**Kick-off: 600 kg lift assist crane**

Our customers load machines and assemble gearboxes with parts of up to 600 kg. A plain hoist is too coarse for placing them. We need a floor-standing jib crane with a servo rope hoist, which one person guides by hand.

**Load and reach**
- 600 kg anywhere in the working area; 125% proof load.
- Hook from 1.0 to 2.5 m off the column's axis, all the way round, with no limit on turns.
- Some sites have a 200 mm square roof post 1.9 m from the axis. The hook must reach 2.5 m straight behind it.
- Hook from 150 mm to 2.0 m above the floor, at 12 m/min or more with full load; 50 full lifts an hour.

**Handling and safety**
- At most 100 N at the handle starts a full load moving. The arm stays where it is left.
- The load also follows a light push on the load itself.
- Power failure or the stop button holds the load.
- The rope breaks at no less than five times its working pull.

**Site**
- Nothing above 4.0 m. Beyond 0.75 m from the axis, only the rope and what hangs on it may be below 2.3 m.
- Base within a 0.85 m circle, on the customer's concrete footing, 300 mm thick.
- No delivered piece longer than 2.4 m or heavier than 320 kg.
- 220 V single phase, 16 A breaker, at most 2.5 kW; the site lead ends in an M12 x 1 S-coded coupler.
- Indoors, dusty, 5 to 40 °C.

**Business**
- 150 a year, at a works cost of up to €9,000.
- We are a steel fabricator with a machine shop. Our lathe swings 300 mm. Tooling for the whole product may cost €20,000.

# The design

## What 600 kg at full stretch does

I allow 13 kg for block, handle and hook, so 613 kg x 9.81 = 6.0 kN hangs from the arm. I set the reach at 2,825 mm. The load then tilts the column with 6.0 x 2.825 = 17 kN m; with the arms I estimate 21 kN m. At the elbow it is 6.0 x 1.325 = 8 kN m.

## Getting behind the post

| Choice | Taken | Alternative, and why it loses |
|---|---|---|
| Boom | Two arms, 1,500 and 1,325 mm, folding 145° each way | Straight boom with trolley: on the post's bearing it meets the post at 1.9 m |
| Slewing | Pivot on top of the post, two rollers on a track 0.8 m lower | Slewing ring 330 mm across: 21 / 0.33 = 64 kN of couple against 21 / 0.8 = 26 kN, and a costly bought part |
| Rope | Two falls, 3.0 kN each | One fall: 28 kN rope / 6.0 kN = 4.7, under five; the drum needs 511 N m from a 330 N m reducer |
| Hoist | On the outer arm's tail | At the tip its estimated 60 kg tilts the column with 1.7 kN m instead of 0.7, and the short rope run steepens the rope's angle |

With the hook 2.5 m straight behind the post, the outer arm passes the post with about 130 mm to spare. The hoist on the outer arm's tail swings over the inner arm, so a tie up there would stand in its way. The brace therefore goes underneath, at 32°.

## Keeping the arm from drifting

Stress does not size the column. A leaning elbow axis lets the loaded outer arm swing downhill. With that arm at right angles, 9 kN m bends about 2.5 m of column. The 325 x 12.5 mm tube leans 0.7 mrad, which gives 8 kN m x 0.0007 = 6 N m at the elbow. A 10 mm wall gives 7 N m and a 219 x 10 mm tube 24 N m, before the inner arm's own bending and twist count.

With the 10 mm wall and an inner arm 150 mm wide I estimate 20 N m in all, 13 of them from the arm. The elbow's brake then needs 600 N, and a slanting push at the handle takes some 108 N. The inner arm is therefore 200 mm wide, which makes it 1.26 times as stiff in bending and 1.6 times in twist. That leaves 13 / 1.26 + 6 = 16 N m.

A phenolic pad under disc springs presses with 500 N on the elbow's flange, at 95 mm radius. At a friction of 0.35 to 0.4 it holds 17 to 19 N m, and the bearings add about 10. The same pad on the track, at 170 mm, holds 30 to 34 N m. Against 21 kN m that is enough while the column stands within 1.4 mrad of plumb.

The base is a 25 mm hexagon with six gussets. Six M24 resin anchors on a 570 mm circle see up to 21 / (3 x 0.285) = 25 kN each. Column and post part at a flange with eight M20 bolts, so the longest piece is 2,070 mm.

## Pivots and arms

Each pivot is a hollow spindle in a welded sleeve, with two taper roller bearings. The elbow's 100 mm stub sees 82 MPa under 8 kN m.

With the arms straight I expect about 20 kN on the track, as the hub's bearings take part of the moment. That is 11.5 kN on each roller at 30° to the arm, and presses the 46 mm flat of the tread with 530 MPa. With the hook 30° to one side, nearly all of it may rest on one roller: an estimated 17 kN and 650 MPa. Eccentric sleeves set the rollers to the track.

The inner arm is a 200 x 200 x 8 mm box. The outer arm twists it with up to 8 kN m, and an open section with the same walls would be some 400 times softer. At the brace it bends with 10 kN m, or 28 MPa.

The outer arm is two stacked 100 x 60 x 5 mm tubes, with about 69 MPa at the elbow housing. The lower one stops at 965 mm, where the upper one alone sees 60 MPa.

## The hoist

| Need | Given |
|---|---|
| Drum torque 3.0 kN x 85 mm = 256 N m | 9.55 N m x 35 x 0.92 = 308 N m; reducer rated 330 |
| Holding 256 / 35 = 7.3 N m at the motor | Spring-applied brake, 16 N m |
| 12 m/min | 2,000 / 35 rpm on a 170 mm drum, two falls: 15.3 m/min |
| 8.1 working turns and 2.5 dead ones | 13 turns of groove |

The reducer lies inside the drum. The rope wanders 31 mm either side of centre over a 1.6 m run, an angle of 1.1°, so it runs straight to the tip sheave without a guide roller.

Fifty full lowerings an hour return 6.0 kN x 2.15 m x 50 / 3,600 s = 180 W. A 300 W resistor takes them in the fan's jet.

The pin of the rope's dead end is a load cell, which serves float mode and overload cut-off. Travel limits and a slack-rope switch stop the drive without the controller.

## What the main pieces are made of at 150 a year

| Pieces | Material | Process, and what it asks |
|---|---|---|
| Column, post, arms, plates | S355 | Sawn or laser-cut, welded; vent holes in closed tubes |
| Sleeves and hubs | S355 | Turned with stock in the seats, finished after welding |
| Track | S355, bare | 12 mm strip closed round the post, milled and ground to 7.3 mm; the post is too wide for our lathe |
| King pin, elbow spindle | 42CrMo4 | Turned |
| Sheaves, drive disc, bobbin, rope clamps | C45 | Turned; clamps laser-cut and milled |
| Drum | 7075 | Turned, groove chased |
| Side plates, reducer mount | 6061 | Laser-cut and milled; turned |
| Hoist housing | A356 | Sand-cast with 1° draft, then milled |
| Tray, resistor carrier | S355, zinc-plated | Laser-cut and bent |
| Hoist covers | ABS V0 | Moulded; one tool serves both ends |
| Handle housing, block shroud | PA12 | Sintered from powder, without a tool |
| Coil footer, grip sleeve | POM | Laser-cut; turned |

Motor, driver, reducer, bearings, rope, hook and slip rings are bought.

## Power across two turning joints

Mains rises inside the column and passes a slip ring in the king pin, so slewing has no limit. The elbow has end stops, so there the lead only twists, by about 70° a metre over a long loose length.

Signals reach the handle through a coiled cable round the front fall: 21 turns, ordered for a working length of 3,000 mm. A second slip ring lets the handle turn. The hoist's partition keeps leads away from the drum.

## Putting it up and looking after it

1. Anchor the column, plumb within 0.2 mm a metre by a machine level on its faced flange, and bolt on the post, with king pin and lower bearing cone fitted.
2. Lower the inner arm over the cone; set nut and rollers.
3. Fit the outer arm the same way; set both friction brakes.
4. Stand the bench-built hoist on the toes of the tail webs, start the lug bolts from the sides, drop the shims over them and tighten.
5. Hang the handle, reeve the rope, and clamp its tail through a window in the side plate.

The pivots and the hook's swivel have grease nipples.

## Check against the brief

- **600 kg:** met by calculation in static strength for arms (69 of 355 MPa), rope and hoist, but not yet for the brace's weld under repeated lifts; the outer arm's welds, at 60 to 69 MPa, must still be checked for fatigue; the track's wear under a single loaded roller is to be tested. **125% proof:** to be tested.
- **Reach 1.0 to 2.5 m, all round:** met, 0.87 to 2.83 m. **Behind the post:** met, about 130 mm clear.
- **Hook height:** met, 0.06 to 2.2 m. **Speed:** met, 15.3 m/min.
- **50 lifts an hour:** resistor power met, 180 of 300 W; temperature to be tested.
- **100 N at the handle, no drift:** estimated at 64 N straight toward the column at 2.5 m reach. The arms stand 56° out of line there, so the elbow's 29 N m of friction and 16 x sin 56° = 13 N m from the lean act on a lever of 0.66 m. The worst slanting push must also overcome about 46 N m at the column, 34 from the brake and an estimated 12 from bearings and rollers. That takes 46 / 2.5 = 18 N sideways and (42 + 18 x 1.15) / 0.66 = 95 N inward, or 97 N together. A column 1 mm a metre out of plumb would add 6.0 kN x 0.001 = 6 N and pass the limit; the 0.2 mm allowed at erection adds 1 N, which makes 98 N. The margin is small and rests on estimates; to be tested. If it fails, the elbow's pad must press less. With the bearings it now holds at least 27 N m against 16 + 8 x 0.2 = 18 N m of drift, so the arm stays where it is left.
- **Following a push on the load:** up and down by float mode, to be tested. Sideways it takes up to the same 98 N as at the handle. This stays open until the buyer says what push is light; a lower figure calls for less friction in brakes and bearings.
- **Holding on power failure or stop:** met, 2.2 times the load's torque.
- **Rope:** met, 28 x 0.9 / 3.0 = 8.4 at the ferruled eye.
- **4.0 m ceiling:** met, 3.57 m. **2.3 m headroom:** met, 2.63 m under the brace.
- **Base:** met, 737 mm; the anchors go 210 mm deep into the 300 mm footing, and their hold is to be tested.
- **Delivered pieces:** length met, 2,070 mm; the column, the heaviest, is estimated at 307 of 320 kg. Mass isn't shown yet, as its 195 kg tube may come 6% heavy, which adds 12 kg. It must be worked out with the plates' tolerances too, and the column lightened if it passes 320 kg.
- **2.5 kW:** 1.7 kW at the motor shaft; total draw, and the current on the 16 A breaker, to be tested. **Site coupler:** met, the column's hatch has an M12 x 1 S-coded inlet.
- **Dust and 5 to 40 °C:** to be tested.
- **€9,000:** not costed; parts and labour must be priced before release. Unpowered arms, our own track and a single cover mould serve it.
- **€20,000 tooling:** not costed; mould and pattern still need quotes. One mould, one casting pattern and tool-free sintering serve it.
- **300 mm lathe:** met, the widest turned piece is the slew hub, 245 mm.

Trade-offs I accept, except the first two and the last, which stay open:

- The weld between brace and strut sees an estimated 90 MPa at every full lift, so it needs inspection. As a crack there could bring down arm and load, the joint must also get a larger weld section before release, worked out for fatigue at 50 full lifts an hour over the crane's life; this may take a thicker brace. The model still lacks this larger weld.
- The bare track can rust. A brake pad runs on it, so it can't be oiled, and rougher running could use up the 2 N left at the handle. A dry rust protection must be chosen.
- The friction brakes need setting on site.
- There is no slip clutch; overload relies on the load pin and the driver's torque limit.
- The coil's supplier must confirm its working length.

design.py (build123d, millimetres) builds the pieces and their assembly, and ends with product, the parts list, where each made piece names the folder of its shop programs. Its other words: bodies: what moves as one, the first standing still; joins: how the copies of a body hold; joints: a tree, each at 0 in the pose drawn; stops: copies that meet at the end of a range; couples: gears, screws, belts and cables; followers: pushed along until they touch; springs: their two ends; cables: drawn only; order: each copy with the way it comes from, and how far; show: about six seconds of the product at work; stands: false if it is held, hung or bolted down; mounted: what a wall, door or bench holds; pushed: stays until it is moved on; carries: the load of its use; yearly: how many are made in a year; spec: the ratings, loads, sizes and flows of such a product; drives: what moves each axis; tools: tool points with their payload; unit: two parts of one bought reducer or screw; tolerances: datums, sizes and fits that matter, by piece. Part 1 of 5:

FILE: design.py
"""Pillar jib with a folding arm and a servo rope hoist, 600 kg on two falls."""

import math
from collections import namedtuple

from build123d import *


INNER_REACH, OUTER_REACH = 1500, 1325  # slew axis to elbow, elbow to hook
SLEW_POSE, ELBOW_POSE = -16, 42
ELBOW_SWING = 145  # each way from straight
LIFT_UP, LIFT_DOWN = 600, 1550
PAYLOAD_KG, FALLS = 600, 2

# Column and post
BASE_R, BASE_T, BASE_HOLE = 370, 25, 260
ANCHOR_R, ANCHOR_HOLE, ANCHOR_H, ANCHORS = 285, 28, 70, 6  # the anchors are bonded into a concrete footing at least 300 thick
JACK_R, JACK_ANGLE, JACK_D = 295, 20, 20  # tapped for the levelling screws
GUSSET_T, GUSSET_H, GUSSET_TOP, GUSSET_TOE, GUSSET_SNIPE, GUSSET_R = 12, 510, 28, 15, 15, 352
COLUMN_D, COLUMN_WALL = 325, 12.5
FLANGE_Z, FLANGE_D, FLANGE_T, FLANGE_PLATE, FLANGE_BORE = 2070, 430, 23, 25, 285  # faced after welding
FLANGE_CIRCLE, FLANGE_HOLE, FLANGE_BOLTS, FLANGE_PHASE = 382, 22, 8, 15
COLUMN_L = FLANGE_Z - FLANGE_T - BASE_T
POST_TOP, POST_CAP_T, DIAPHRAGM_T = 2865, 20, 12
POST_L = POST_TOP - POST_CAP_T - FLANGE_Z - FLANGE_T
WELD_GAP, TUBE_GAP, LAND_W = 0.4, 4, 20  # play of a piece that is set into another and welded; one that goes into a raw tube has more, and three lands that are dressed to suit
# The track's strip is closed round the tube as it comes, which may stray 3.2 on the radius; 4.7 a side is left to true it after welding
TRACK_Z, TRACK_H, TRACK_STRIP = 2235, 80, 12
TRACK_BORE, TRACK_D = COLUMN_D + WELD_GAP, 340
HATCH_Z, HATCH_ANGLE, HATCH_SEAT = 970, 175, 152
HATCH_W, HATCH_H, HATCH_T, HATCH_RIM, HATCH_R, HATCH_COVER_T = 104, 190, 25, 22, 10, 3
HATCH_SCREWS = [(x, y) for x in (-36, 36) for y in (-79, 79)]
ISOLATOR_AT, ISOLATOR_HOLE, ISOLATOR_SCREWS = (0, 35), 41, [(-19, -19), (19, 19)]
INLET_AT, HATCH_EARTH, COLUMN_EARTH_Z = (0, -45), (14, -12), 940  # the column's earth screw faces the hatch

# The two pivots: a hollow spindle in a welded sleeve, two taper roller bearings, a hub, seal and cap
Taper = namedtuple("Taper", "bore od wide cone cup roller rollers angle lean apex reach")
Pivot = namedtuple("Pivot", "z lower upper thread nut_d nut_h collar_d collar_h seal_w gap hub_d top sleeve_d sleeve_l skirt cap_d cap_h")
TAPER_30220 = Taper(100, 180, 37, 34, 29, 18.8, 20, 16, 14.12, -259.3, 286.9)
TAPER_32020 = Taper(100, 150, 32, 32, 24, 12, 28, 17, 15.54, -211.4, 236)
TAPER_30216 = Taper(80, 140, 28.25, 26, 22, 14.1, 21, 16, 14.2, -203, 224.3)
SLEW = Pivot(2875, TAPER_30220, TAPER_30220, 95, 125, 17, 130, 30, 15, 10, 245, 305, 140, 140, 60, 220, 32)
ELBOW = Pivot(3165, TAPER_32020, TAPER_30216, 75, 98, 15, 125, 20, 12, 4, 168, 255, 130, 140, 92, 168, 26)  # the housing stands 15 above the outer arm and the sleeve 12 under the inner, as lands for their welds
STUB_D, STUB_FILLET, STUB_SHORT = 100, 5, 0.5  # the elbow's 8 kN m bend it with 82 MPa
STUB_PRESS, RING_PRESS, WHEEL_PRESS = 0.06, 0.03, 0.015  # interference of a spindle in its sleeve, of a large bearing ring, and of a small one
RING_PUSH, JOURNAL_RELIEF = 0.01, 2  # the upper cone is a light fit, which its nut can set; between the seats the lower cone passes freely
KEEPER_D, KEEPER_T, KEEPER_BORE, KEEPER_SCREWS = 112, 12, 30, (66, 4, 45)  # draws the stub into its sleeve; the screws' circle, number and angle
DRUM_PRESS = 0.07  # more in the aluminium drum, which grows off its bearing when warm
SPINDLE_WAY, SPINDLE_PITCH, SPINDLE_END, SPINDLE_RELIEF = 25, 2, 4, 6
CAP_FLANGE, CAP_TOP, CAP_SCREWS, NIPPLE_Z = 6, 9, 4, 130
SLIP_POCKET_D, SLIP_POCKET, SLIP_CIRCLE, SLIP_PIN_R, CAP_EARTH = 40, 55, 54, 42, (-50, 0)
FORK_PLAY, FORK_PRONG = 1.5, 4  # one half of each slip ring is fixed; the other floats on it, and a pin in its fork only turns it or holds it back
ELBOW_FLANGE_D, ELBOW_FLANGE_T = 190, 26
SKIRT_BORE = 114  # the keeper lies in the sleeve's skirt
PAD_RELIEF = 12  # the pad's bore is chamfered clear of the sleeve's upper weld; an 8 mm fillet on each flange of the arm takes 41 kN
BUSH_HOLE, BUSH_BORE, BUSH_L = 30, 24, 22
GROMMET_HOLE, GROMMET_BORE, GROMMET_L = 20, 14, 10
GLAND_D, GLAND_H, SOCKET_D, SOCKET_HOLE, PLUG_L = 20, 27, 16, 16.2, 50
ANGLE_GLAND_RISE, ANGLE_GLAND_REACH = 22, 44  # it keeps the mains lead well under the rope

# Inner arm, brace and roller carriage
ARM_Z, ARM_W, ARM_H, ARM_WALL, ARM_END, ARM_CAP_T = 3045, 200, 200, 8, 1615, 6
ARM_TOP, ARM_UNDER = ARM_Z + ARM_H / 2, ARM_Z - ARM_H / 2
ARM_ROOT = round(math.sqrt((SLEW.hub_d / 2) ** 2 - (ARM_W / 2 - ARM_WALL) ** 2), 1)
ARM_LEAD_IN, ARM_LEAD_OUT, LOOP_DROP = 215, 1340, 20  # the mains lead leaves the arm's underside, and loops up into the elbow's spindle
TUBE_WALL, VENT_D = 5, 6
STRUT_X, STRUT_W, STRUT_D, STRUT_R = 215, 100, 50, 2  # solid flat bar, as the rollers push 120 below the line of the brace
BRACE_W, BRACE_H, BRACE_SLOPE, BRACE_FOOT = 80, 100, 32, 2370
BRACE_L = (ARM_UNDER - BRACE_FOOT) / math.sin(math.radians(BRACE_SLOPE))
ROLLER_D, ROLLER_L, ROLLER_FLAT, ROLLER_EASE, ROLLER_ANGLE = 80, 70, 46, 0.2, 30  # the tread is eased toward its ends; 11.5 kN press with 530 MPa
ROLLER_BEARING, ROLLER_PIN_HOLE, ECCENTRIC, ECCENTRIC_AF = (30, 62, 16), 20.5, 2, 38  # bearings 6206, on a sleeve that is turned to set the roller on the track
ROLLER_R = (TRACK_D + ROLLER_D) / 2 + 0.1  # as set with a feeler gauge, without load
ROLLER_SEATS = [Rot(0, 0, 180 - s * ROLLER_ANGLE) * Pos(ROLLER_R, 0) * Rot(0, 0, 90 * s) for s in (-1, 1)]
ROLLERS = [tuple((seat * Pos(ECCENTRIC, 0)).position)[:2] for seat in ROLLER_SEATS]  # their pins
TIES = [(x - 58, y) for x, y in ROLLERS]
CARRIAGE_T, CARRIAGE_GAP, CARRIAGE_BACK, CARRIAGE_FRONT, CARRIAGE_W, CARRIAGE_CLEAR = 15, 90, 272, 146, 272, 176
CARRIAGE_TOP, CARRIAGE_UNDER = TRACK_Z + CARRIAGE_GAP / 2 + CARRIAGE_T, TRACK_Z - CARRIAGE_GAP / 2 - CARRIAGE_T
STRUT_L = ARM_UNDER - CARRIAGE_TOP
BRAKE_BLOCK_NEAR, BRAKE_BLOCK_FAR, BRAKE_BLOCK_W, BRAKE_BLOCK_TAP = 180, 240, 90, 28  # ties the carriage's plates together, and holds the slew brake
BRAKE_BLOCK_BOLTS = [(-(BRAKE_BLOCK_NEAR + BRAKE_BLOCK_FAR) / 2, y) for y in (-26, 26)]
BRACE_VENT = -300

# Elbow stop and friction brake, measured from the elbow's axis on top of the inner arm
STOP_NEAR, STOP_FAR, STOP_H, STOP_SLANT = 116, 166, 105, 180 - ELBOW_SWING
BUFFER_R, BUFFER_Z, BUFFER_D, BUFFER_H, BUFFER_THREAD, BUFFER_STUD = 138, 80, 50, 25, 10, 20  # the buffers meet the lower beam's sides
# Under the rated load the bearings add about 10 N m at the elbow, against 16 N m of drift.
BRAKE_Z, BRAKE_BORE, BRAKE_PAD_L, BRAKE_THREAD, BRAKE_PITCH, BRAKE_TAP, BRAKE_SCREW_L = 36, 18.5, 38, 20, 1.5, 24, 20
BRAKE_STACK = (18, 9.2, 16)
PAD_BITE = 0.04  # what the pad gives under them

# Outer arm: two stacked tubes and a gooseneck
BEAM, BEAM_W, BEAM_Z = 100, 60, 3305  # the seam between the tubes
BEAM_ROOT = round(math.sqrt((ELBOW.hub_d / 2) ** 2 - (BEAM_W / 2 - TUBE_WALL) ** 2), 1)
UPPER_END, UPPER_MITRE, LOWER_END, LOWER_MITRE = 1185, 30, 885, 58
ROOT_BEVEL = 4  # the beams' outer walls are bevelled at the housing; filled, and capped by an 8 mm fillet, the flange's weld has a throat of 8.5 and 37 MPa
BEAM_GLAND, BEAM_VENT, BEAM_WINDOW_X, BEAM_WINDOW = -190, -150, -1075, (70, 30, 10)  # in the far wall
SOCKET_PLATE, SOCKET_PLATE_T, SOCKET_PITCH = (100, 46), 3, 40  # both sockets are wired on this plate before it is screwed over the window
SOCKET_PLATE_SCREWS = [(x, y) for x in (-43, 43) for y in (-16, 16)]
BEAM_SOCKET, LOAD_SOCKET, SOCKET_FACE = BEAM_WINDOW_X + SOCKET_PITCH / 2, BEAM_WINDOW_X - SOCKET_PITCH / 2, BEAM_W / 2 + SOCKET_PLATE_T
UPPER_SKEW = BEAM / 2 * math.tan(math.radians(UPPER_MITRE))
TOE_W, TOE_L = 54, 174
HEAD_TOP, HEAD_NOSE, HEAD_CHIN, HEAD_THROAT, HOOD_SLOPE, BELLY_SLOPE, BELLY_L = 238, 1405, 87, 1289, 48, 62, 72
CHEEK_T, CHEEK_GAP, BEND_R = 6, 46, 10  # of the head and the pulley block alike
CHEEK_OUT = CHEEK_GAP / 2 + CHEEK_T
HEAD_GAP = CHEEK_GAP + 1  # the welded head leaves room to slide the sheave in
HEAD_OUT = HEAD_GAP / 2 + CHEEK_T
HOOD_RISE = (HEAD_TOP - BEAM) / math.sin(math.radians(HOOD_SLOPE))
HOOD_KNEE = UPPER_END - UPPER_SKEW + HOOD_RISE * math.cos(math.radians(HOOD_SLOPE))
HOOD_SLOT = (18, 44, 22)  # wide, down the slope, along the top
ROPE_D, SHEAVE_R, SHEAVE_OD, SHEAVE_W, SHEAVE_PIN_D = 6.5, 70, 152, 34, 20
RIM_W, RIM_BORE, GUARD_D, GUARD_GAP = 43, 132, 12, 2  # rim and guards leave the rope less than a third of its diameter
SPACER_D, SHORT_SPACER = 27, 6
TIP_AT, ANCHOR_AT, GUARD_ANGLE = (-OUTER_REACH, 152), (SHEAVE_R - OUTER_REACH, 47), 133
GUARD_AT = tuple(Vector(TIP_AT) + Vector((SHEAVE_OD + GUARD_D) / 2 + GUARD_GAP, 0).rotate(Axis.Z, GUARD_ANGLE))[:2]
LOAD_PIN_TAB = 24  # the anchor's pin weighs the dead fall; a screw in its tab keeps it from turning
LOAD_PIN_SCREW = (ANCHOR_AT[0] + LOAD_PIN_TAB, ANCHOR_AT[1])
BOBBIN_R, BOBBIN_OD, TIP_CLIP = 20, 42, (-1374, 130)
BELLY_SLOT = (30, 64, 25, 6)  # wide, along the underside, up the slope, corner; the rope's eye swings 15 degrees any way without touching it
FERRULE_D, FERRULE_L, FERRULE_DROP = 18, 30, 66  # drawn round two whole ropes, and 13 across once pressed
TAIL_Y, TAIL_T, TAIL_H, TAIL_Z = 16, 12, 150, 3329
BRACKET_X, BRACKET_T, BRACKET_W, BRACKET_H, BRACKET_Z = 160, 15, 160, 120, 3356
TAIL_ROOT = round(math.sqrt((ELBOW.hub_d / 2) ** 2 - TAIL_Y ** 2), 1)
# The bracket comes bolted to the hoist. It stands on the webs' toes, and its lugs are bolted to the webs from the sides
LUG_L, LUG_H, LUG_PLAY, TAIL_TOE, LUG_BOLTS = 64, 104, 4, 14, [(116, 3320), (116, 3384)]
LUG_HOLE, LUG_SHIM_W = 13.5, 36  # a slotted shim, picked to fill the play as welded, drops over the bolts of each side before they are tightened
LUG_Y, LUG_Z = TAIL_Y + TAIL_T + LUG_PLAY, (LUG_BOLTS[0][1] + LUG_BOLTS[1][1]) / 2

# Hoist: x to the rear, y up, z along the drum toward the controls
HOIST_Z, HOIST_FRONT, HOIST_W, HOIST_H, HOIST_R, HOIST_END = 3378, 135, 250, 294, 60, 380
HOIST_X = BRACKET_X + BRACKET_T + HOIST_FRONT
RING_HALF, RING_WALL, RING_FRONT_WALL, RING_DRAFT, EAR_TOP, EAR_KNEE, EAR_FOOT = 80, 13, 20, 1, 195, -70, 45
PARTITION_Y, PARTITION_T = -63, 10  # the drum lies above it; all leads, and the cooling air, pass through the bay below
PLATE_T, PLATE_RIM, COVER_WALL, COVER_PLAY = 20, 6, 3, 0.5
PLATE_OUT, COVER_Z = RING_HALF + PLATE_T, RING_HALF + PLATE_RIM
COVER_L, COVER_COLLAR, COVER_COLLAR_TAPER, COVER_TAPER, COVER_EDGE = HOIST_END - COVER_Z, 18, 0.3, 10, 22
COVER_SCREW_Z, VENT_SLOTS, VENT_PITCH, VENT_W, VENT_L, VENT_Z = 7, 14, 10, 5, 54, 195  # the air enters under the controls and leaves under the motor
BOSS_R, RING_SCREWS, EAR_SCREW = 11, [(96, 118), (96, -118), (-96, -118), (-107, 108)], (-120, 180)
DOWELS, DOWEL_D, DOWEL_L = [(-128, -22), (-128, 120)], 6, 16
MOUNT_BOLTS = [(y, z) for y in (-42, 22) for z in (-62, 62)]
POWER_SOCKET, SIGNAL_SOCKET, SOCKET_TAP = (-98, 0), (-98, -55), 26  # y, z on the front wall
MAINS_WAY, MOTOR_WAY, ENCODER_WAY, AIR_WAY, AIR_WAY_SIZE = (-86, -92), (88, -86), (53, -112), (-33, -102), (62, 56, 10)
DRUM_AT, DRUM_R, DRUM_PITCH, GROOVE_R, GROOVE_DEEP, DRUM_BORE = (-12, 45), 85, 7.5, 3.45, 2.4, 134  # groove to DIN 15061; the rope runs straight from the drum to the tip
DRUM_BACK, DRUM_SHOULDER, DRUM_RELIEF, DRUM_FRONT, DRUM_FLANGE_D = -78, -56, -47, 52, 196  # the flanges stand 1.5 diameters above the rope
DRUM_ROOT = 2 * DRUM_R - ROPE_D
DRUM_OD = DRUM_ROOT + 2 * GROOVE_DEEP
DRUM_BEARING, DRUM_BEARING_Z = (130, 165, 18), DRUM_BACK + 1
DRUM_FLOAT = 1.5  # the reducer's shaft alone locates the drum: the bearing's inner ring finds its place on the mount, this far from the shoulder
DISC_T, DISC_HUB_D, DISC_HUB_Z, DISC_CIRCLE, DISC_SCREWS, DISC_NOTCH = 10, 60, -2, 148, 6, (24, 44)
DISC_FACE, CLAMP_R, CLAMP_L, CLAMP_W, CLAMP_T, CLAMP_SPAN = DRUM_FRONT + DISC_T, 50, 36, 30, 15, 20
CLAMP_ROPE, CLAMP_HEEL, CLAMP_RELIEF, CLAMP_GROOVE, CLAMP_SEAT = 8, 5, 3, ROPE_D - 1, 9  # each clamp stands on its heel and on the rope, which takes 0.6 of the screws' force
ACCESS_AT, ACCESS_D = (-55, 15), 70  # the rope's clamps are reached through this window
ROPE_TURNS = 8
MOUNT_FLANGE_D, MOUNT_FLANGE_T, MOUNT_PILOT, MOUNT_BORE, MOUNT_CIRCLE, MOUNT_SCREWS = 178, 10, 140, 118, 160, 6
REDUCER_FACE, MOUNT_END, REDUCER_D, REDUCER_PILOT, REDUCER_CIRCLE, REDUCER_SHAFT = -8, 4, 115, 80, 100, 32
KEY_W, KEY_H, KEY_L, KEY_SUNK, KEYWAY_DEEP = 10, 8, 56, 5, 3.3
MOTOR_FACE, MOTOR_SQUARE, MOTOR_PILOT, MOTOR_CIRCLE, MOTOR_SHAFT = -154, 130, 110, 145, 22  # servo frame 130
MOTOR_CASE, MOTOR_BRAKE, MOTOR_ENCODER, MOTOR_FLANGE = 150, 42, 28, 12
MOTOR_NM, MOTOR_RPM, RATIO, EFFICIENCY = 9.55, 2000, 35, 0.92
ROPE_RUN = Vector(TIP_AT[0] - HOIST_X - DRUM_AT[0], BEAM_Z + TIP_AT[1] - HOIST_Z - DRUM_AT[1])
ROPE_LEAVES = math.degrees(math.atan2(ROPE_RUN.Y, ROPE_RUN.X) - math.acos((DRUM_R - SHEAVE_R) / ROPE_RUN.length))
OUTLET_SLOT = (DRUM_AT[1] + DRUM_R + 2, 20, 92)  # height of its middle, high, wide
GUIDE_W, GUIDE_H, GUIDE_L, GUIDE_SCREWS = 140, 36, 40, [(-60, 0), (60, 0)]  # the bright spout round it
HOLDER_D, HOLDER_L, HOLDER_PIN, HOLDER_SEAT, HOLDER_R, HOLDER_ANGLES = 32, 96, 10, 7, 105.5, (-135, 25)  # nearer the rope than its groove is deep
LIMIT_R, LIMIT_ANGLE, SWITCH_SPAN, SWITCH_LEAD = 113, -35, 26, 8
LIMIT_SENSORS = [(0, 31), (-9, -32)]  # across and along the drum: lower limit and upper limit; each sees the rope up to half a pitch off its axis
# The final limit's roller stands over the empty groove, level with the rope's middle. A rope wound past the upper limit lifts it by 3.25;
# its contact is forced open at 1.5, which is 140 of hook travel above that limit and 155 short of the ferrule
FINAL_AT, FINAL_ROLLER_D, FINAL_ROLLER_W, FINAL_STROKE = (9, -38), 16, 13, 4
FINAL_ROLLER = (FINAL_AT[0], LIMIT_R - math.sqrt((DRUM_R + FINAL_ROLLER_D / 2) ** 2 - FINAL_AT[0] ** 2), -RING_HALF - FINAL_AT[1])
# The taut rope runs on the slack rope switch's roller and holds its sprung lever down; a slack one lets it rise by 6
SLACK_AT, SLACK_H, SLACK_LEVER, SLACK_SWING = (-58, 108), 22, 30, 12
SLACK_PIVOT, SLACK_ROLLER_D, SLACK_ROLLER_L, SLACK_ROLLER_Z = (0, 12.6), 14, 80, -2
SLACK_WAY, SLACK_HOLE = (SLACK_AT[0] - SLACK_LEVER, 122), 18
FAN_AT, FAN_SIZE, FAN_T, FAN_HOLE, FAN_FEET = (-45, -98), 80, 25, 76, [(u, v) for u in (-35.75, 35.75) for v in (-35.75, 35.75)]
TRAY_T, TRAY_H, TRAY_L, TRAY_FOOT, TRAY_R, TRAY_NECK, FOOT_SCREW = 3, 240, 255, 32, 5, (200, 24), 22
TRAY_SCREWS = [(FOOT_SCREW, y) for y in (-85, 15, 85)]
# its carrier is a trough that keeps the air in the fins and their heat off the cover
CARRIER_AT, CARRIER_H, CARRIER_L, CARRIER_SCREWS = (2, -78), 50, 235, [(FOOT_SCREW, y) for y in (-15, 15)]
TROUGH_W, TROUGH_FLOOR, TROUGH_LIP = 93, 48, 66  # outside: its width, its floor under the foot's middle, and the height of its far wall
RESISTOR_SIZE, RESISTOR_BASE, RESISTOR_FINS, RESISTOR_FIN_T = (190, 58, 84), 14, 8, 2
RESISTOR_AT, RESISTOR_FEET = (RESISTOR_SIZE[0] / 2 - CARRIER_L, 10), [(u, v) for u in (-80, 80) for v in (-22, 8)]
# Places on the tray: y, and z from its foot
DRIVER_AT, DRIVER_SIZE, DRIVER_FEET = (0, 165), (170, 160, 80), [(u, v) for u in (-92, 92) for v in (-60, 60)]
SUPPLY_AT, SUPPLY_SIZE, SUPPLY_FEET = (68, 180), (97, 129, 30), [(u, v) for u in (-38.5, 38.5) for v in (-52.5, 52.5)]
FILTER_AT, FILTER_SIZE, FILTER_FEET = (38, 52), (44, 52, 32), [(0, -32), (0, 32)]
CONTACTOR_AT, CONTACTOR_SIZE, CONTACTOR_FEET = (92, 66), (45, 48, 57), [(0, -30), (0, 30)]
BOARD_AT, BOARD_SIZE, BOARD_T, BOARD_CORNER, BOARD_FEET = (-38, 170), (100, 150), 1.6, 2, [(u, v) for u in (-45, 45) for v in (-70, 70)]
TRAY_EARTH, STANDOFF_L, FOOT_T = (5, 46), 10, 3.5
BOARD_PLUGS = {"supply": (-43, -56), "contactor": (-43, -39), "slack": (-43, -22), "load": (-43, -4), "handle": (-43, 28),
               "fan": (43, -58), "thermostat": (43, -46), "brake": (43, -32), "limits": (43, -6), "driver": (43, 24)}

# Pulley block and handle: z from the block's pin
BLOCK_Z, BLOCK_W, BLOCK_TOP, BLOCK_HIP, BLOCK_WAIST = 2276, 172, 82, -29, -68
CROSS_W, CROSS_TOP, CROSS_UNDER, CROSS_FLOOR, CROSS_POCKET = 94, -81, -126, -114, 35.2
CROSS_BOLTS, BLOCK_GUARDS, BLOCK_CLIP, CAP_HANGERS = [(-33, -96), (33, -96)], [(-52, 71), (52, 71)], (-46, 14), [(-38, 0), (38, 0)]
SHROUD_PLAY, SHROUD_WAY = 0.3, 14  # the shroud closes the block round its sheave, with a way for each fall
FOOTER_D, FOOTER_T, FOOTER_NOTCH, FOOTER_NOTCH_ANGLE = 130, 5, 56, 20  # the coil comes down on this disc, and its tail passes the notch
FOOTER_SCREWS = [(-5, -16), (-5, 16), (30, -12)]
SWIVEL_NIPPLE_Z, GREASE_WAY = -104, 3  # for the thrust bearing and the shaft's guides
SHAFT_D, SHAFT_TOP, SHAFT_NUT_D, SHAFT_NUT_H, THRUST_H, CROSS_PIN = 20, -85, 34.8, 18, 10, 4  # the nut guides the shaft in the bearing's pocket
SHIM, CIRCLIP_GROOVE, CIRCLIP_GROOVE_W, CIRCLIP_T, CIRCLIP_ROOM = (28, 20.1, 1), 19, 1.3, 1.2, 36  # DIN 988 and DIN 471: under the crosshead they take an upward push
CIRCLIP_Z = CROSS_UNDER - 0.3 - SHIM[2]
HANDLE_D, HANDLE_WALL, HANDLE_SOCKET = 128, 3.5, (0, 44)
HANDLE_SLIP_D, HANDLE_SLIP_L, HANDLE_SLIP_ROTOR, HANDLE_SLIP_Z = 56, 36, 46, CROSS_UNDER - HANDLE_WALL - 5  # it rides on the shaft, clear of the cap
PEG_R, PEG_D, PEG_L = 38, 6, 12  # the cap's peg stands in the slip ring's fork
BAND_TOP, BAND_UNDER, BUTTON_Z, HANDLE_HUB_D, HANDLE_HUB_UNDER = -173, -228, -200, 30, -243
PANEL_R, STOP_ANGLE, BUTTON_ANGLE, BUTTON_PITCH, DISPLAY_ANGLE, DISPLAY = 64.5, 90, 52, 24, 130, (28, 20, 10)  # on the operator's side
HANDLE_BOARD_Z, HANDLE_BOARD_D, HANDLE_BOARD_HOLE, HANDLE_SCREW_R, HANDLE_SCREW_ANGLES = -238, 94, 32, 30.5, (30, 150, 270)
HANDLE_PLUGS = {"coil": (210, 36), "stop": (90, 40), "buttons": (0, 38), "display": (172, 38), "hand": (90, 29)}  # angle, radius
CONE_UNDER, CONE_D, EYE_RING_D, EYE_RING_UNDER, GRIP_WAY = -259, 80, 74, -272, 47
GRIP_TRAVEL, GRIP_D, GRIP_L, GRIP_CORE, GRIP_FLANGE_D, GRIP_FLANGE_T, GRIP_UNDER = 5, 45, 142, 34, 80, 6, -416
GRIP_ENDS = (38, 42)  # the rubber is barrelled: across its lower and its upper end
GRIP_TOP, MAGNET, MAGNET_LIP, MAGNET_BARB = HANDLE_HUB_UNDER - GRIP_TRAVEL, (45, 32, 4), 2, 0.35
Spring = namedtuple("Spring", "wire outer coils free fitted")
GRIP_SPRING = Spring(1.6, 24, 3, 30, 23)  # each presses a washer on the core with 14 N, which the grip must overcome to leave the middle
GRIP_POCKET = GRIP_SPRING.fitted + SHIM[2] - GRIP_TRAVEL
CORE_D, CORE_UNDER, CORE_TOP = 24, GRIP_UNDER + GRIP_POCKET, GRIP_TOP - GRIP_POCKET
CLEVIS_TOP, CLEVIS_D, CLEVIS_L, CLEVIS_SLOT, CLEVIS_SLOT_TOP, CLEVIS_PIN_Z, CLEVIS_PIN_D = GRIP_UNDER - GRIP_TRAVEL, 34, 100, 14, -61, -82, 12
HOOK_THREAD, HOOK_ENGAGED = 16, 40
HOOK_SEAT = -166  # bowl of the hook, from its pin
COIL_R, COIL_D, COIL_TURNS, COIL_TOP, COIL_UNDER, COIL_SAG, CLIP_OFFSET, CLIP_FOOT = 60, 8, 21, 3398, 2370, 0.62, 11, 4
COIL_REACH = 3000  # the coil's working length: it is still slack at the bottom of the lift

UP, DOWN = (Align.CENTER, Align.CENTER, Align.MIN), (Align.CENTER, Align.CENTER, Align.MAX)
PITCH = {3: 0.5, 4: 0.7, 5: 0.8, 6: 1, 8: 1.25, 10: 1.5, 12: 1.75, 16: 2, 20: 2.5, 24: 3}


def polar(r, angle):
    return r * math.cos(math.radians(angle)), r * math.sin(math.radians(angle))


def circle_of(d, count, start=0):
    return [polar(d / 2, start + 360 * k / count) for k in range(count)]


def on(centre, spots):
    return [(centre[0] + u, centre[1] + v) for u, v in spots]


def facing(origin, normal, x_dir=None):
    return Location(Plane(origin, x_dir=x_dir, z_dir=normal))


def outline(*corners, plane=Plane.XY):
    """A sketch through corners (u, v), each with an optional callout: "R2" rounds it, "C1" chamfers it."""
    points, edges, ends = [Vector(*c[:2]) for c in corners], [], []
    for k, corner in enumerate(corners):
        here = points[k]
        back, ahead = (points[k - 1] - here).normalized(), (points[(k + 1) % len(points)] - here).normalized()
        if len(corner) == 2:
            ends.append((here, here))
            continue
        size, half = float(corner[2][1:]), math.radians(back.get_angle(ahead)) / 2
        leg = size / math.tan(half) if corner[2][0] == "R" else size
        first, last = here + back * leg, here + ahead * leg
        crown = here + (back + ahead).normalized() * (size / math.sin(half) - size)
        edges.append(Edge.make_three_point_arc(first, crown, last) if corner[2][0] == "R" else Edge.make_line(first, last))
        ends.append((first, last))
    edges += [Edge.make_line(a[1], b[0]) for a, b in zip(ends, ends[1:] + ends[:1]) if (a[1] - b[0]).length > 1e-6]
    face = Face(Wire.combine(edges)[0])
    return plane * (face if face.normal_at().Z > 0 else -face)


def half_section(*corners):
    """The sketch of a turned piece, from corners (diameter, z) with their callouts."""
    return outline(*[(c[0] / 2, *c[1:]) for c in corners], plane=Plane.XZ)


def bore(d, deep):
    """A hole down from each current location."""
    Cylinder(d / 2, deep, align=DOWN, mode=Mode.SUBTRACT)


def drilled(d, deep):
    """A blind hole down from each current location, with its drill's point."""
    add(Solid.revolve(half_section((0, 0), (d, 0), (d, -deep), (0, -deep - 0.3 * d)), 360, Axis.Z), mode=Mode.SUBTRACT)


def tapped(d, deep, pitch=None):
    """A blind thread down from each current location, with its core hole three pitches deeper."""
    pitch = pitch or PITCH[d]
    bore(d, deep)
    bore(round(d - pitch, 1), deep + 3 * pitch)


# ---------------------------------------------------------------- column and post
def make_base_plate():
    with BuildPart() as plate:
        with BuildSketch() as plan:
            RegularPolygon(BASE_R, 6, rotation=30)
            fillet(plan.vertices(), 10)
            Circle(BASE_HOLE / 2, mode=Mode.SUBTRACT)
        extrude(amount=BASE_T)
        with PolarLocations(ANCHOR_R, ANCHORS):
            Hole(ANCHOR_HOLE / 2)
        with PolarLocations(JACK_R, ANCHORS, JACK_ANGLE):
            Hole(JACK_D / 2)
    return plate.part


def make_gusset():
    foot = GUSSET_R - COLUMN_D / 2
    with BuildPart() as gusset:
        extrude(outline((0, 0, f"C{GUSSET_SNIPE}"), (foot, 0), (foot, GUSSET_TOE), (GUSSET_TOP, GUSSET_H), (0, GUSSET_H)), GUSSET_T)
    return gusset.part


def make_column_tube():
    with BuildPart() as tube:
        Cylinder(COLUMN_D / 2, COLUMN_L, align=UP)
        bore_d = COLUMN_D - 2 * COLUMN_WALL
        Cylinder(bore_d / 2, COLUMN_L, align=UP, mode=Mode.SUBTRACT)
        with BuildSketch(Plane.YZ):
            with Locations((0, HATCH_Z - BASE_T)):
                RectangleRounded(HATCH_W + WELD_GAP, HATCH_H + WELD_GAP, HATCH_R)
        extrude(amount=COLUMN_D, mode=Mode.SUBTRACT)
        with Locations(facing((-COLUMN_D / 2, 0, COLUMN_EARTH_Z - BASE_T), (-1, 0, 0))):
            bore(4, COLUMN_WALL + 1)
    return tube.part


def make_flange():
    """Its welded side lies on z = 0."""
    with BuildPart() as flange:
        Cylinder(FLANGE_D / 2, FLANGE_T, align=UP)
        Hole(FLANGE_BORE / 2)
        with PolarLocations(FLANGE_CIRCLE / 2, FLANGE_BOLTS):
            Hole(FLANGE_HOLE / 2)
    return flange.part


def ring(od, bore_d, length):
    with BuildPart() as piece:
        Cylinder(od / 2, length, align=UP)
        Hole(bore_d / 2)
    return piece.part


def make_post_tube():
    return ring(COLUMN_D, COLUMN_D - 2 * COLUMN_WALL, POST_L)


def make_track_band():
    return ring(TRACK_D, TRACK_BORE, TRACK_H)


def make_diaphragm():
    inside = COLUMN_D - 2 * COLUMN_WALL
    with BuildPart() as diaphragm:
        with BuildSketch():
            with PolarLocations(inside / 2, 3):
                Rectangle(LAND_W, LAND_W)
            Circle((inside - WELD_GAP) / 2, mode=Mode.INTERSECT)
            Circle((inside - TUBE_GAP) / 2)
        extrude(amount=DIAPHRAGM_T)
        Hole((SLEW.sleeve_d + WELD_GAP) / 2)
    return diaphragm.part


def make_post_cap():
    return ring(COLUMN_D, SLEW.sleeve_d + WELD_GAP, POST_CAP_T)


def make_hatch_frame():
    with BuildPart() as frame:
        with BuildSketch():
            RectangleRounded(HATCH_W, HATCH_H, HATCH_R)
            RectangleRounded(HATCH_W - 2 * HATCH_RIM, HATCH_H - 2 * HATCH_RIM, 15, mode=Mode.SUBTRACT)
        extrude(amount=HATCH_T)
        with Locations(*[(x, y, HATCH_T) for x, y in HATCH_SCREWS]):
            tapped(5, 10)
    return frame.part


def make_hatch_cover():
    with BuildPart() as cover:
        with BuildSketch():
            RectangleRounded(HATCH_W - 4, HATCH_H - 4, HATCH_R - 2)
        extrude(amount=HATCH_COVER_T)
        for d, spots in ((5.5, HATCH_SCREWS), (ISOLATOR_HOLE, [ISOLATOR_AT]), (SOCKET_HOLE, [INLET_AT]), (4, [*on(ISOLATOR_AT, ISOLATOR_SCREWS), HATCH_EARTH])):
            with Locations(*spots):
                Hole(d / 2)
    return cover.part


# ---------------------------------------------------------------- pivots; z = 0 is the top of the sleeve
def upper_seat(p):
    """The back of the upper bearing's cone, under the lock nut."""
    return p.top - SPINDLE_END - p.nut_h


def cap_circle(p):
    return circle_of((p.upper.od + p.cap_d) / 2, CAP_SCREWS, 45)


def sleeve_section(p, stock=0):
    """The stock stays in the spindle's seat until the sleeve is welded in."""
    seat, bottom = STUB_D - 2 * stock, -p.sleeve_l - p.skirt
    return half_section((seat, 0, f"C{STUB_FILLET + 0.5 + stock}"), (p.sleeve_d, 0, "C1"), (p.sleeve_d, bottom, "C1"), (SKIRT_BORE, bottom, "C1"), (SKIRT_BORE, -p.sleeve_l), (seat, -p.sleeve_l, f"C{1 + stock}"))


def pivot_sleeve(p):
    with BuildPart() as sleeve:
        revolve(sleeve_section(p), Axis.Z)
    return sleeve.part


def pivot_spindle(p, pocket=False):
    stub, journal, neck, relief = STUB_D + STUB_PRESS, p.lower.bore + RING_PRESS, p.upper.bore + RING_PUSH, p.thread - 3
    bottom, step, high = STUB_SHORT - p.sleeve_l, p.collar_h + p.lower.cone + 4, upper_seat(p) - 2
    waist, rise = p.lower.bore - JOURNAL_RELIEF, upper_seat(p) - p.upper.cone - 6
    between = [(waist, rise - 4), (neck, rise)] if neck > waist else [(waist, step + 20), (neck, rise - 20)]
    with BuildPart() as spindle:
        revolve(half_section(
            (SPINDLE_WAY, bottom, "C2"), (stub - 1, bottom), (stub, bottom + 4), (stub, 0, f"R{STUB_FILLET}"), (p.collar_d, 0, "C1"), (p.collar_d, p.collar_h, "C1.5"),
            (journal, p.collar_h, "R2"), (journal, step), (waist, step + 4), *between, (neck, high - SPINDLE_RELIEF, "C1"),
            (relief, high - SPINDLE_RELIEF), (relief, high), (p.thread, high), (p.thread, p.top, "C1.5"), (SPINDLE_WAY, p.top, "C2")), Axis.Z)
        with Locations(*[facing((x, y, bottom), (0, 0, -1)) for x, y in circle_of(*KEEPER_SCREWS)]):
            tapped(10, 22)
        if pocket:
            with Locations((0, 0, p.top)):
                bore(SLIP_POCKET_D, SLIP_POCKET)
                with PolarLocations(SLIP_CIRCLE / 2, 3, 60):
                    tapped(4, 9)
    return spindle.part


def make_keeper_plate():
    blank = ring(KEEPER_D, KEEPER_BORE, KEEPER_T)
    with BuildPart() as keeper:
        add(blank)
        with Locations(*circle_of(*KEEPER_SCREWS)):
            Hole(11 / 2)
    return keeper.part


def cup_shoulders(p):
    return p.collar_h + p.lower.wide, upper_seat(p) - p.upper.wide


def hub_section(p, stock=0):
    """The stock stays in the bearing seats until the hub is welded into its arm. The seal's lip runs in the mouth of the lower seat."""
    (lower, upper), mouth = [b.od - RING_PRESS - 2 * stock for b in (p.lower, p.upper)], 1 + stock
    (low, high), shoulder = cup_shoulders(p), p.gap + ELBOW_FLANGE_T
    foot = [(ELBOW_FLANGE_D, p.gap, "C1"), (ELBOW_FLANGE_D, shoulder, "C1"), (p.hub_d, shoulder, "R2")] if p is ELBOW else [(p.hub_d, p.gap, "C1")]
    return half_section((lower, p.gap, f"C{mouth + 1}"), *foot, (p.hub_d, p.top, "C1"), (upper, p.top, f"C{mouth}"), (upper, high), (p.upper.od - 12, high), (p.lower.od - 12, low), (lower, low))


def pivot_hub(p):
    with BuildPart() as hub:
        revolve(hub_section(p), Axis.Z)
        with Locations(*[(x, y, p.top) for x, y in cap_circle(p)]):
            tapped(5, 12)
        with Locations(facing((0, p.hub_d / 2, NIPPLE_Z), (0, 1, 0))):
            bore(8, 10)
            bore(7, p.hub_d / 2)
    return hub.part


def pivot_cap(p, drives_ring=False):
    spigot, crown, room = p.upper.od - 0.1, p.upper.od - 4, p.upper.od - 14
    with BuildPart() as cap:
        revolve(half_section((room, -4), (spigot, -4, "C0.5"), (spigot, 0), (p.cap_d, 0), (p.cap_d, CAP_FLANGE, "C1"), (crown, CAP_FLANGE), (crown, p.cap_h, "R5"),
                             (GLAND_D, p.cap_h), (GLAND_D, p.cap_h - CAP_TOP), (room, p.cap_h - CAP_TOP, "R2")), Axis.Z)
        with Locations(*cap_circle(p)):
            Hole(5.5 / 2)
        if drives_ring:
            with Locations((SLIP_PIN_R, 0), CAP_EARTH):
                Hole(4 / 2)
    return cap.part


def make_king_sleeve():
    return pivot_sleeve(SLEW)


def make_king_pin():
    return pivot_spindle(SLEW, pocket=True)


def make_slew_hub():
    return pivot_hub(SLEW)


def make_slew_cap():
    return pivot_cap(SLEW, drives_ring=True)


def make_elbow_sleeve():
    return pivot_sleeve(ELBOW)


def make_elbow_spindle():
    return pivot_spindle(ELBOW)


def make_elbow_housing():
    return pivot_hub(ELBOW)


def make_elbow_cap():
    return pivot_cap(ELBOW)


def make_elbow_pad():
    way, thick = ELBOW.sleeve_d + WELD_GAP, ELBOW.z - ARM_TOP
    with BuildPart() as pad:
        revolve(half_section((way, 0, f"C{PAD_RELIEF}"), (ELBOW_FLANGE_D, 0), (ELBOW_FLANGE_D, thick, "C1"), (way, thick, "C0.5")), Axis.Z)
    return pad.part


# ---------------------------------------------------------------- inner arm
def box_tube(wide, high, wall, start, end, start_mitre=0, end_mitre=0):
    """A hollow section along x; a mitre moves the upper edge of its cut toward +x."""
    with BuildPart() as tube:
        with BuildSketch(Plane.YZ.offset(start - 2 * high)):
            RectangleRounded(wide, high, 2 * wall)
            RectangleRounded(wide - 2 * wall, high - 2 * wall, wall, mode=Mode.SUBTRACT)
        extrude(amount=end - start + 4 * high)
        for x, mitre, keep in ((start, start_mitre, Keep.TOP), (end, end_mitre, Keep.BOTTOM)):
            split(bisect_by=Plane((x, 0, 0), z_dir=(math.cos(math.radians(mitre)), 0, -math.sin(math.radians(mitre)))), keep=keep)
    return tube.part


def make_inner_arm():
    tube = box_tube(ARM_W, ARM_H, ARM_WALL, -ARM_END, -ARM_ROOT)
    with BuildPart() as arm:
        add(tube)
        Hole(SLEW.hub_d / 2, ARM_H)
        with Locations((-INNER_REACH, 0)):
            Hole((ELBOW.sleeve_d + WELD_GAP) / 2, ARM_H)
        with Locations((-ARM_LEAD_IN, 0, ARM_H / 2)):
            bore(GLAND_D, ARM_WALL)
        with Locations(facing((-ARM_LEAD_OUT, 0, -ARM_H / 2), (0, 0, -1))):
            bore(GROMMET_HOLE, ARM_WALL)
    return arm.part


def flat_plate(wide, high, thick, corner, holes=()):
    with BuildPart() as plate:
        with BuildSketch():
            RectangleRounded(wide, high, corner)
        extrude(amount=thick)
        for d, spot in holes:
            with Locations(spot):
                Hole(d / 2)
    return plate.part


def make_arm_end_plate():
    return flat_plate(ARM_W - 4, ARM_H - 4, ARM_CAP_T, 2 * ARM_WALL - 2)


def vented(tube, x, y):
    with BuildPart() as piece:
        add(tube)
        with Locations(facing((x, y, 0), (0, 1, 0))):
            bore(VENT_D, TUBE_WALL)  # lets the air out while it is welded
    return piece.part


def make_brace():
    return vented(box_tube(BRACE_W, BRACE_H, TUBE_WALL, -BRACE_L, 0, 90 - BRACE_SLOPE, -BRACE_SLOPE), BRACE_VENT, BRACE_W / 2)


def make_strut():
    with BuildPart() as strut:
        with BuildSketch(Plane.YZ):
            RectangleRounded(STRUT_W, STRUT_D, STRUT_R)
        extrude(amount=STRUT_L)
    return strut.part


def make_carriage_plate():
    with BuildPart() as plate:
        with BuildSketch() as plan:
            with Locations((-(CARRIAGE_BACK + CARRIAGE_FRONT) / 2, 0)):
                RectangleRounded(CARRIAGE_BACK - CARRIAGE_FRONT, CARRIAGE_W, 25)
            Circle(CARRIAGE_CLEAR, mode=Mode.SUBTRACT)
        extrude(amount=CARRIAGE_T)
        with Locations(*ROLLERS):
            Hole(ROLLER_PIN_HOLE / 2)
        with Locations(*TIES, *BRAKE_BLOCK_BOLTS):
            Hole(17.5 / 2)
    return plate.part


def make_track_roller():
    h, flat, (_, od, wide) = ROLLER_L / 2, ROLLER_FLAT / 2, ROLLER_BEARING
    seat, end = od - WHEEL_PRESS, ROLLER_D - 2 * ROLLER_EASE
    with BuildPart() as wheel:
        revolve(half_section((seat, -h, "C0.5"), (end, -h, "C1.5"), (ROLLER_D, -flat), (ROLLER_D, flat), (end, h, "C1.5"), (seat, h, "C0.5"), (seat, h - wide), (od - 6, h - wide), (od - 6, wide - h), (seat, wide - h)), Axis.Z)
    return wheel.part


def axle(d, grip, thread, thread_l):
    """A headed pin, hanging from z = 0; its thread runs out under the washer."""
    shank, shoulder = d - 0.03, 1 - grip
    with BuildPart() as pin:
        revolve(half_section((0, 6), (d + 10, 6, "C1"), (d + 10, 0), (shank, 0), (shank, shoulder, "C0.5"), (thread, shoulder), (thread, -grip - thread_l, "C1.5"), (0, -grip - thread_l)), Axis.Z)
    return pin.part


ECCENTRIC_HEAD = (CARRIAGE_GAP - ROLLER_L) / 2


def eccentric_section():
    shank, head = ROLLER_BEARING[0] - 0.02, ECCENTRIC_AF + 6
    return half_section((0, 0), (head, 0), (head, ECCENTRIC_HEAD - 1), (ECCENTRIC_AF, ECCENTRIC_HEAD - 1), (ECCENTRIC_AF, ECCENTRIC_HEAD), (shank, ECCENTRIC_HEAD), (shank, CARRIAGE_GAP, "C0.5"), (0, CARRIAGE_GAP))


def eccentric_hexagon():
    return outline(*[(x, y, "R1.5") for x, y in circle_of(ECCENTRIC_AF / math.cos(math.radians(30)), 6)])


def make_eccentric_sleeve():
    """A spanner turns it by its hexagon, and the roller pin clamps it between the plates."""
    with BuildPart() as sleeve:
        revolve(eccentric_section(), Axis.Z)
        extrude(eccentric_hexagon(), CARRIAGE_GAP, mode=Mode.INTERSECT)
        with Locations((ECCENTRIC, 0)):
            Hole(ROLLER_PIN_HOLE / 2)
    return sleeve.part


def brake_way(deep):
    """The bore of a friction brake, down from each current location."""
    bore(BRAKE_THREAD, BRAKE_TAP)
    bore(BRAKE_BORE, deep)


def make_brake_block():
    long = BRAKE_BLOCK_FAR - BRAKE_BLOCK_NEAR
    with BuildPart() as block:
        with Locations((-BRAKE_BLOCK_FAR + long / 2, 0)):
            Box(long, BRAKE_BLOCK_W, CARRIAGE_GAP, align=UP)
        with Locations(facing((-BRAKE_BLOCK_FAR, 0, CARRIAGE_GAP / 2), (-1, 0, 0))):
            brake_way(long)
        with Locations(*[facing((x, y, 0), (0, 0, -1)) for x, y in BRAKE_BLOCK_BOLTS]):
            tapped(16, BRAKE_BLOCK_TAP)
    return block.part


def spacer(od, bore_d, length):
    with BuildPart() as piece:
        revolve(half_section((bore_d, 0), (od, 0, "C0.3"), (od, length, "C0.3"), (bore_d, length)), Axis.Z)
    return piece.part


def make_roller_collar():
    return spacer(ECCENTRIC_AF, ROLLER_BEARING[0] + 0.3, ECCENTRIC_HEAD - 0.2)  # the sleeve takes the clamping


def make_roller_spacer():
    return spacer(ECCENTRIC_AF, ROLLER_BEARING[0] + 0.3, ROLLER_L - 2 * ROLLER_BEARING[2])


def make_tie_spacer():
    return spacer(28, 17, CARRIAGE_GAP)


def buffer_seat(side):
    """Where a buffer sits on the stop block, facing the lower beam at the end of the swing."""
    return Rot(0, 0, side * STOP_SLANT) * facing((BUFFER_R, -side * (BUFFER_H + BEAM_W / 2), BUFFER_Z), (0, side, 0))


def stop_flank(x):
    """Half the width of the stop block, x from the elbow's axis."""
    slant = math.radians(STOP_SLANT)
    return x * math.tan(slant) - (BUFFER_H + BEAM_W / 2) / math.cos(slant)

def make_stop_block():
    with BuildPart() as block:
        extrude(outline(*[(x, side * stop_flank(x)) for x, side in ((STOP_NEAR, -1), (STOP_FAR, -1), (STOP_FAR, 1), (STOP_NEAR, 1))]), STOP_H)
        with Locations(facing((STOP_FAR, 0, BRAKE_Z), (1, 0, 0))):
            brake_way(STOP_FAR - STOP_NEAR)
        with Locations(buffer_seat(1), buffer_seat(-1)):
            tapped(BUFFER_THREAD, BUFFER_STUD + 2)
    return block.part


def make_friction_pad():
    with BuildPart() as pad:
        revolve(half_section((0, 0), (BRAKE_BORE - 0.3, 0, "C0.5"), (BRAKE_BORE - 0.3, BRAKE_PAD_L, "C0.5"), (0, BRAKE_PAD_L)), Axis.Z)
    return pad.part


# ---------------------------------------------------------------- outer arm
def beam_tube(end, mitre, side):
    """Coped to the elbow housing, and bevelled there on both webs and on the outer flange, which lies toward the side (1 or -1)."""
    tube, flange, web = box_tube(BEAM_W, BEAM, TUBE_WALL, -end, -BEAM_ROOT, side * mitre), side * BEAM / 2, BEAM_W / 2
    with BuildPart() as beam:
        add(tube)
        revolve(half_section((0, -flange), (ELBOW.hub_d, -flange), (ELBOW.hub_d, flange - side * ROOT_BEVEL), (ELBOW.hub_d + 2 * ROOT_BEVEL, flange), (0, flange)), Axis.Z, mode=Mode.SUBTRACT)
        for s in (-1, 1):
            extrude(outline((-BEAM_ROOT, s * (web - ROOT_BEVEL)), (-BEAM_ROOT, s * web), (-BEAM_ROOT - ROOT_BEVEL, s * web)), BEAM / 2, both=True, mode=Mode.SUBTRACT)
    return beam.part


def make_upper_beam():
    tube = beam_tube(UPPER_END, UPPER_MITRE, 1)
    with BuildPart() as beam:
        add(tube)
        with BuildSketch(Plane.XZ.offset(-BEAM_W / 2)):
            with Locations((BEAM_WINDOW_X, 0)):
                RectangleRounded(*BEAM_WINDOW)
        extrude(amount=TUBE_WALL, mode=Mode.SUBTRACT)
        with Locations(*[facing((BEAM_WINDOW_X + x, BEAM_W / 2, z), (0, 1, 0)) for x, z in SOCKET_PLATE_SCREWS]):
            bore(4, TUBE_WALL)
        with Locations(facing((BEAM_GLAND, BEAM_W / 2, 0), (0, 1, 0))):
            bore(GLAND_D, TUBE_WALL)
    return beam.part


def make_lower_beam():
    return vented(beam_tube(LOWER_END, LOWER_MITRE, -1), BEAM_VENT, BEAM_W / 2)


def make_socket_plate():
    return flat_plate(*SOCKET_PLATE, SOCKET_PLATE_T, 5, [*[(SOCKET_HOLE, (s * SOCKET_PITCH / 2, 0)) for s in (-1, 1)], *[(4.5, spot) for spot in SOCKET_PLATE_SCREWS]])


def make_toe_plate():
    return flat_plate(TOE_L, TOE_W, TUBE_WALL, 6)


def make_head_cheek():
    chin = HEAD_THROAT + HEAD_CHIN / math.tan(math.radians(BELLY_SLOPE))
    with BuildPart() as cheek:
        extrude(outline((UPPER_SKEW - UPPER_END, BEAM), (-HOOD_KNEE, HEAD_TOP, f"R{BEND_R + TUBE_WALL}"), (-HEAD_NOSE, HEAD_TOP, "R5"), (16 - HEAD_NOSE, HEAD_CHIN, "R8"),
                        (-chin, HEAD_CHIN, "R5"), (-HEAD_THROAT, 0, f"R{BEND_R + TUBE_WALL}"), (-UPPER_SKEW - UPPER_END, 0)), CHEEK_T)
        for d, spot in ((SHEAVE_PIN_D, TIP_AT), (SHEAVE_PIN_D, ANCHOR_AT), (6.6, GUARD_AT), (4, TIP_CLIP), (5, LOAD_PIN_SCREW)):
            with Locations(spot):
                Hole(d / 2)
    return cheek.part


def bent_strip(first, second, angle, thick, radius):
    """The edge of a strip with one bend: the outer faces meet at the origin, one leg lies along -x and the other is bent up by the angle."""
    along, inward = Vector(*polar(1, angle)), Vector(*polar(thick, angle + 90))
    tip, knee = along * second, -thick * math.tan(math.radians(angle / 2))
    return outline((-first, 0), (0, 0, f"R{radius + thick}"), (tip.X, tip.Y), (tip.X + inward.X, tip.Y + inward.Y), (knee, thick, f"R{radius}"), (-first, thick), plane=Plane.XZ)


HOOD_LEGS, BELLY_LEGS = (HEAD_NOSE - HOOD_KNEE - 6, round(HOOD_RISE) - 2), (round(HEAD_THROAT - UPPER_END - UPPER_SKEW), BELLY_L)


def make_head_hood():
    wide, down, along = HOOD_SLOT
    window = bent_strip(along, down, HOOD_SLOPE, TUBE_WALL, BEND_R)
    with BuildPart() as hood:
        extrude(bent_strip(*HOOD_LEGS, HOOD_SLOPE, TUBE_WALL, BEND_R), HEAD_GAP / 2, both=True)
        extrude(window, wide / 2, both=True, mode=Mode.SUBTRACT)
    return hood.part


def make_head_belly():
    wide, along, up, corner = BELLY_SLOT
    window = bent_strip(along - corner, up - corner, BELLY_SLOPE, TUBE_WALL, BEND_R)
    with BuildPart() as belly:
        extrude(bent_strip(*BELLY_LEGS, BELLY_SLOPE, TUBE_WALL, BEND_R), HEAD_GAP / 2, both=True)
        extrude(window, wide / 2, both=True, mode=Mode.SUBTRACT)
        for end in (Pos(corner - along, 0), Rot(0, -BELLY_SLOPE, 0) * Pos(up - corner, 0)):
            with BuildSketch(Plane(end)):
                SlotOverall(wide, 2 * corner, rotation=90)
            extrude(amount=TUBE_WALL, mode=Mode.SUBTRACT)
    return belly.part


def make_tail_web():
    """x from the elbow's axis."""
    top, under, ledge, toe = TAIL_Z + TAIL_H / 2, TAIL_Z - TAIL_H / 2, BRACKET_Z - BRACKET_H / 2, BRACKET_X + TAIL_TOE
    with BuildPart() as web:
        extrude(Pos(0, -TAIL_Z) * outline((TAIL_ROOT, under, "R2"), (LUG_BOLTS[0][0] - 15, under, "R10"), (BRACKET_X - 15, ledge - 10, "R10"), (toe, ledge - 10, "R2"), (toe, ledge, "R2"), (BRACKET_X, ledge), (BRACKET_X, top, "R2"), (TAIL_ROOT, top, "R2")), TAIL_T)
        with Locations(*[(x, z - TAIL_Z) for x, z in LUG_BOLTS]):
            Hole(12 / 2)
    return web.part


def make_bracket_lug():
    return flat_plate(LUG_L, LUG_H, TAIL_T, 3, [(LUG_HOLE, (x - BRACKET_X + LUG_L / 2, z - LUG_Z)) for x, z in LUG_BOLTS])


def make_lug_shim():
    with BuildPart() as shim:
        with BuildSketch():
            RectangleRounded(LUG_SHIM_W, LUG_H, 3)
            with Locations((0, LUG_BOLTS[1][1] - LUG_Z)):
                Circle(LUG_HOLE / 2, mode=Mode.SUBTRACT)
                Rectangle(LUG_HOLE, LUG_H, align=(Align.CENTER, Align.MAX), mode=Mode.SUBTRACT)
        extrude(amount=LUG_PLAY)
    return shim.part


def make_hoist_bracket():
    return flat_plate(BRACKET_W, BRACKET_H, BRACKET_T, 8, [(13.5, (z, y + HOIST_Z - BRACKET_Z)) for y, z in MOUNT_BOLTS])


def rope_groove(root, rim):
    """Corners of a groove for the rope, 45 degrees open, with its bottom at the root diameter."""
    radius, flank = ROPE_D / 2 + 0.25, math.radians(22.5)
    apex = root - 2 * radius * (1 / math.sin(flank) - 1)
    mouth = (rim - apex) / 2 * math.tan(flank)
    return (rim, -mouth), (apex, 0, f"R{radius}"), (rim, mouth)


def make_sheave():
    h, rim, rib, seat = SHEAVE_W / 2, RIM_W / 2, SHORT_SPACER / 2, 47 - WHEEL_PRESS  # for bearings 6204
    dish = RIM_BORE - 2 * (rim - h)
    with BuildPart() as sheave:
        revolve(half_section((seat, -h, "C0.5"), (dish, -h), (RIM_BORE, -rim), (SHEAVE_OD, -rim, "C0.5"), *rope_groove(2 * SHEAVE_R - ROPE_D, SHEAVE_OD), (SHEAVE_OD, rim, "C0.5"), (RIM_BORE, rim), (dish, h),
                             (seat, h, "C0.5"), (seat, rib), (41, rib), (41, -rib), (seat, -rib)), Axis.Z)
    return sheave.part


def make_sheave_pin():
    return axle(SHEAVE_PIN_D, 2 * CHEEK_OUT, 16, 26)


def make_short_spacer():
    return spacer(SPACER_D, SHEAVE_PIN_D + 0.3, SHORT_SPACER)


def make_anchor_bobbin():  # a solid thimble for the rope's eye
    h, way = CHEEK_GAP / 2, SHEAVE_PIN_D + 0.1
    with BuildPart() as bobbin:
        revolve(half_section((way, -h), (BOBBIN_OD, -h, "C1"), *rope_groove(2 * BOBBIN_R - ROPE_D, BOBBIN_OD), (BOBBIN_OD, h, "C1"), (way, h)), Axis.Z)
    return bobbin.part


# ---------------------------------------------------------------- hoist
def housing_outline(wall=0, front_wall=0):
    x, y, front, lean = HOIST_W / 2 - wall, HOIST_H / 2 - wall, front_wall - HOIST_FRONT, wall * 0.2
    return outline((front, -y, f"R{35 + wall}"), (x, -y, f"R{HOIST_R - wall}"), (x, y, f"R{HOIST_R - wall}"), (EAR_FOOT - lean, y, f"R{50 + wall}"),
                   (EAR_KNEE - lean, EAR_TOP - wall, f"R{35 - wall}"), (front, EAR_TOP - wall, "R14"))


def housing_room():
    """The two rooms of the housing at its parting, round the bosses of its screws."""
    with BuildSketch(mode=Mode.PRIVATE) as room:
        add(housing_outline(RING_WALL, RING_FRONT_WALL))
        smooth = {(round(v.X, 2), round(v.Y, 2)) for v in room.vertices()}
        with Locations(*RING_SCREWS):
            Circle(BOSS_R, mode=Mode.SUBTRACT)
        with Locations((0, PARTITION_Y)):
            Rectangle(2 * HOIST_FRONT, PARTITION_T, mode=Mode.SUBTRACT)
        fillet([v for v in room.vertices() if (round(v.X, 2), round(v.Y, 2)) not in smooth and not any(abs(v.Y - y) < 1e-3 and abs(v.X - x - BOSS_R) < 1e-3 for x, y in RING_SCREWS)], 6)
    return room.sketch


def housing_casting(half=RING_HALF, front_stock=0):
    outside, room = housing_outline(0, -front_stock), housing_room()
    with BuildPart() as casting:
        extrude(outside, half)
        extrude(room, half, dir=(0, 0, 1), mode=Mode.SUBTRACT)
        draft(casting.faces().filter_by(Plane.XY, reverse=True), Plane.XY, RING_DRAFT)
        mirror(about=Plane.XY)
    return casting.part


RING_STOCK = 3.5  # on the front face, which bolts to the arm


def front_wall(y, z):
    return facing((-HOIST_FRONT, y, z), (-1, 0, 0), (0, 0, 1))


def make_hoist_housing():
    casting = housing_casting(front_stock=RING_STOCK)
    with BuildPart() as housing:
        add(casting)
        split(bisect_by=Plane.YZ.offset(-HOIST_FRONT))
        for side in (1, -1):
            with Locations(*[facing((x, y, side * RING_HALF), (0, 0, side)) for x, y in [*RING_SCREWS, EAR_SCREW]]):
                tapped(8, 18)
            with Locations(*[facing((x, y, side * RING_HALF), (0, 0, side)) for x, y in DOWELS]):
                bore(DOWEL_D, DOWEL_L - PLATE_RIM + 1)
                bore(DOWEL_D - 0.2, DOWEL_L - PLATE_RIM + 3)
        with Locations(*[front_wall(*spot) for spot in MOUNT_BOLTS]):
            bore(12, RING_FRONT_WALL + 4)
        with Locations(front_wall(*POWER_SOCKET), front_wall(*SIGNAL_SOCKET)):
            bore(SOCKET_D, SOCKET_TAP)
        with Locations(*[front_wall(OUTLET_SLOT[0], z) for z, _ in GUIDE_SCREWS]):
            tapped(5, 12)
        with BuildSketch(Plane(front_wall(OUTLET_SLOT[0], 0))):
            SlotOverall(OUTLET_SLOT[2], OUTLET_SLOT[1])
        extrude(amount=-RING_FRONT_WALL - 2, mode=Mode.SUBTRACT)
    return housing.part
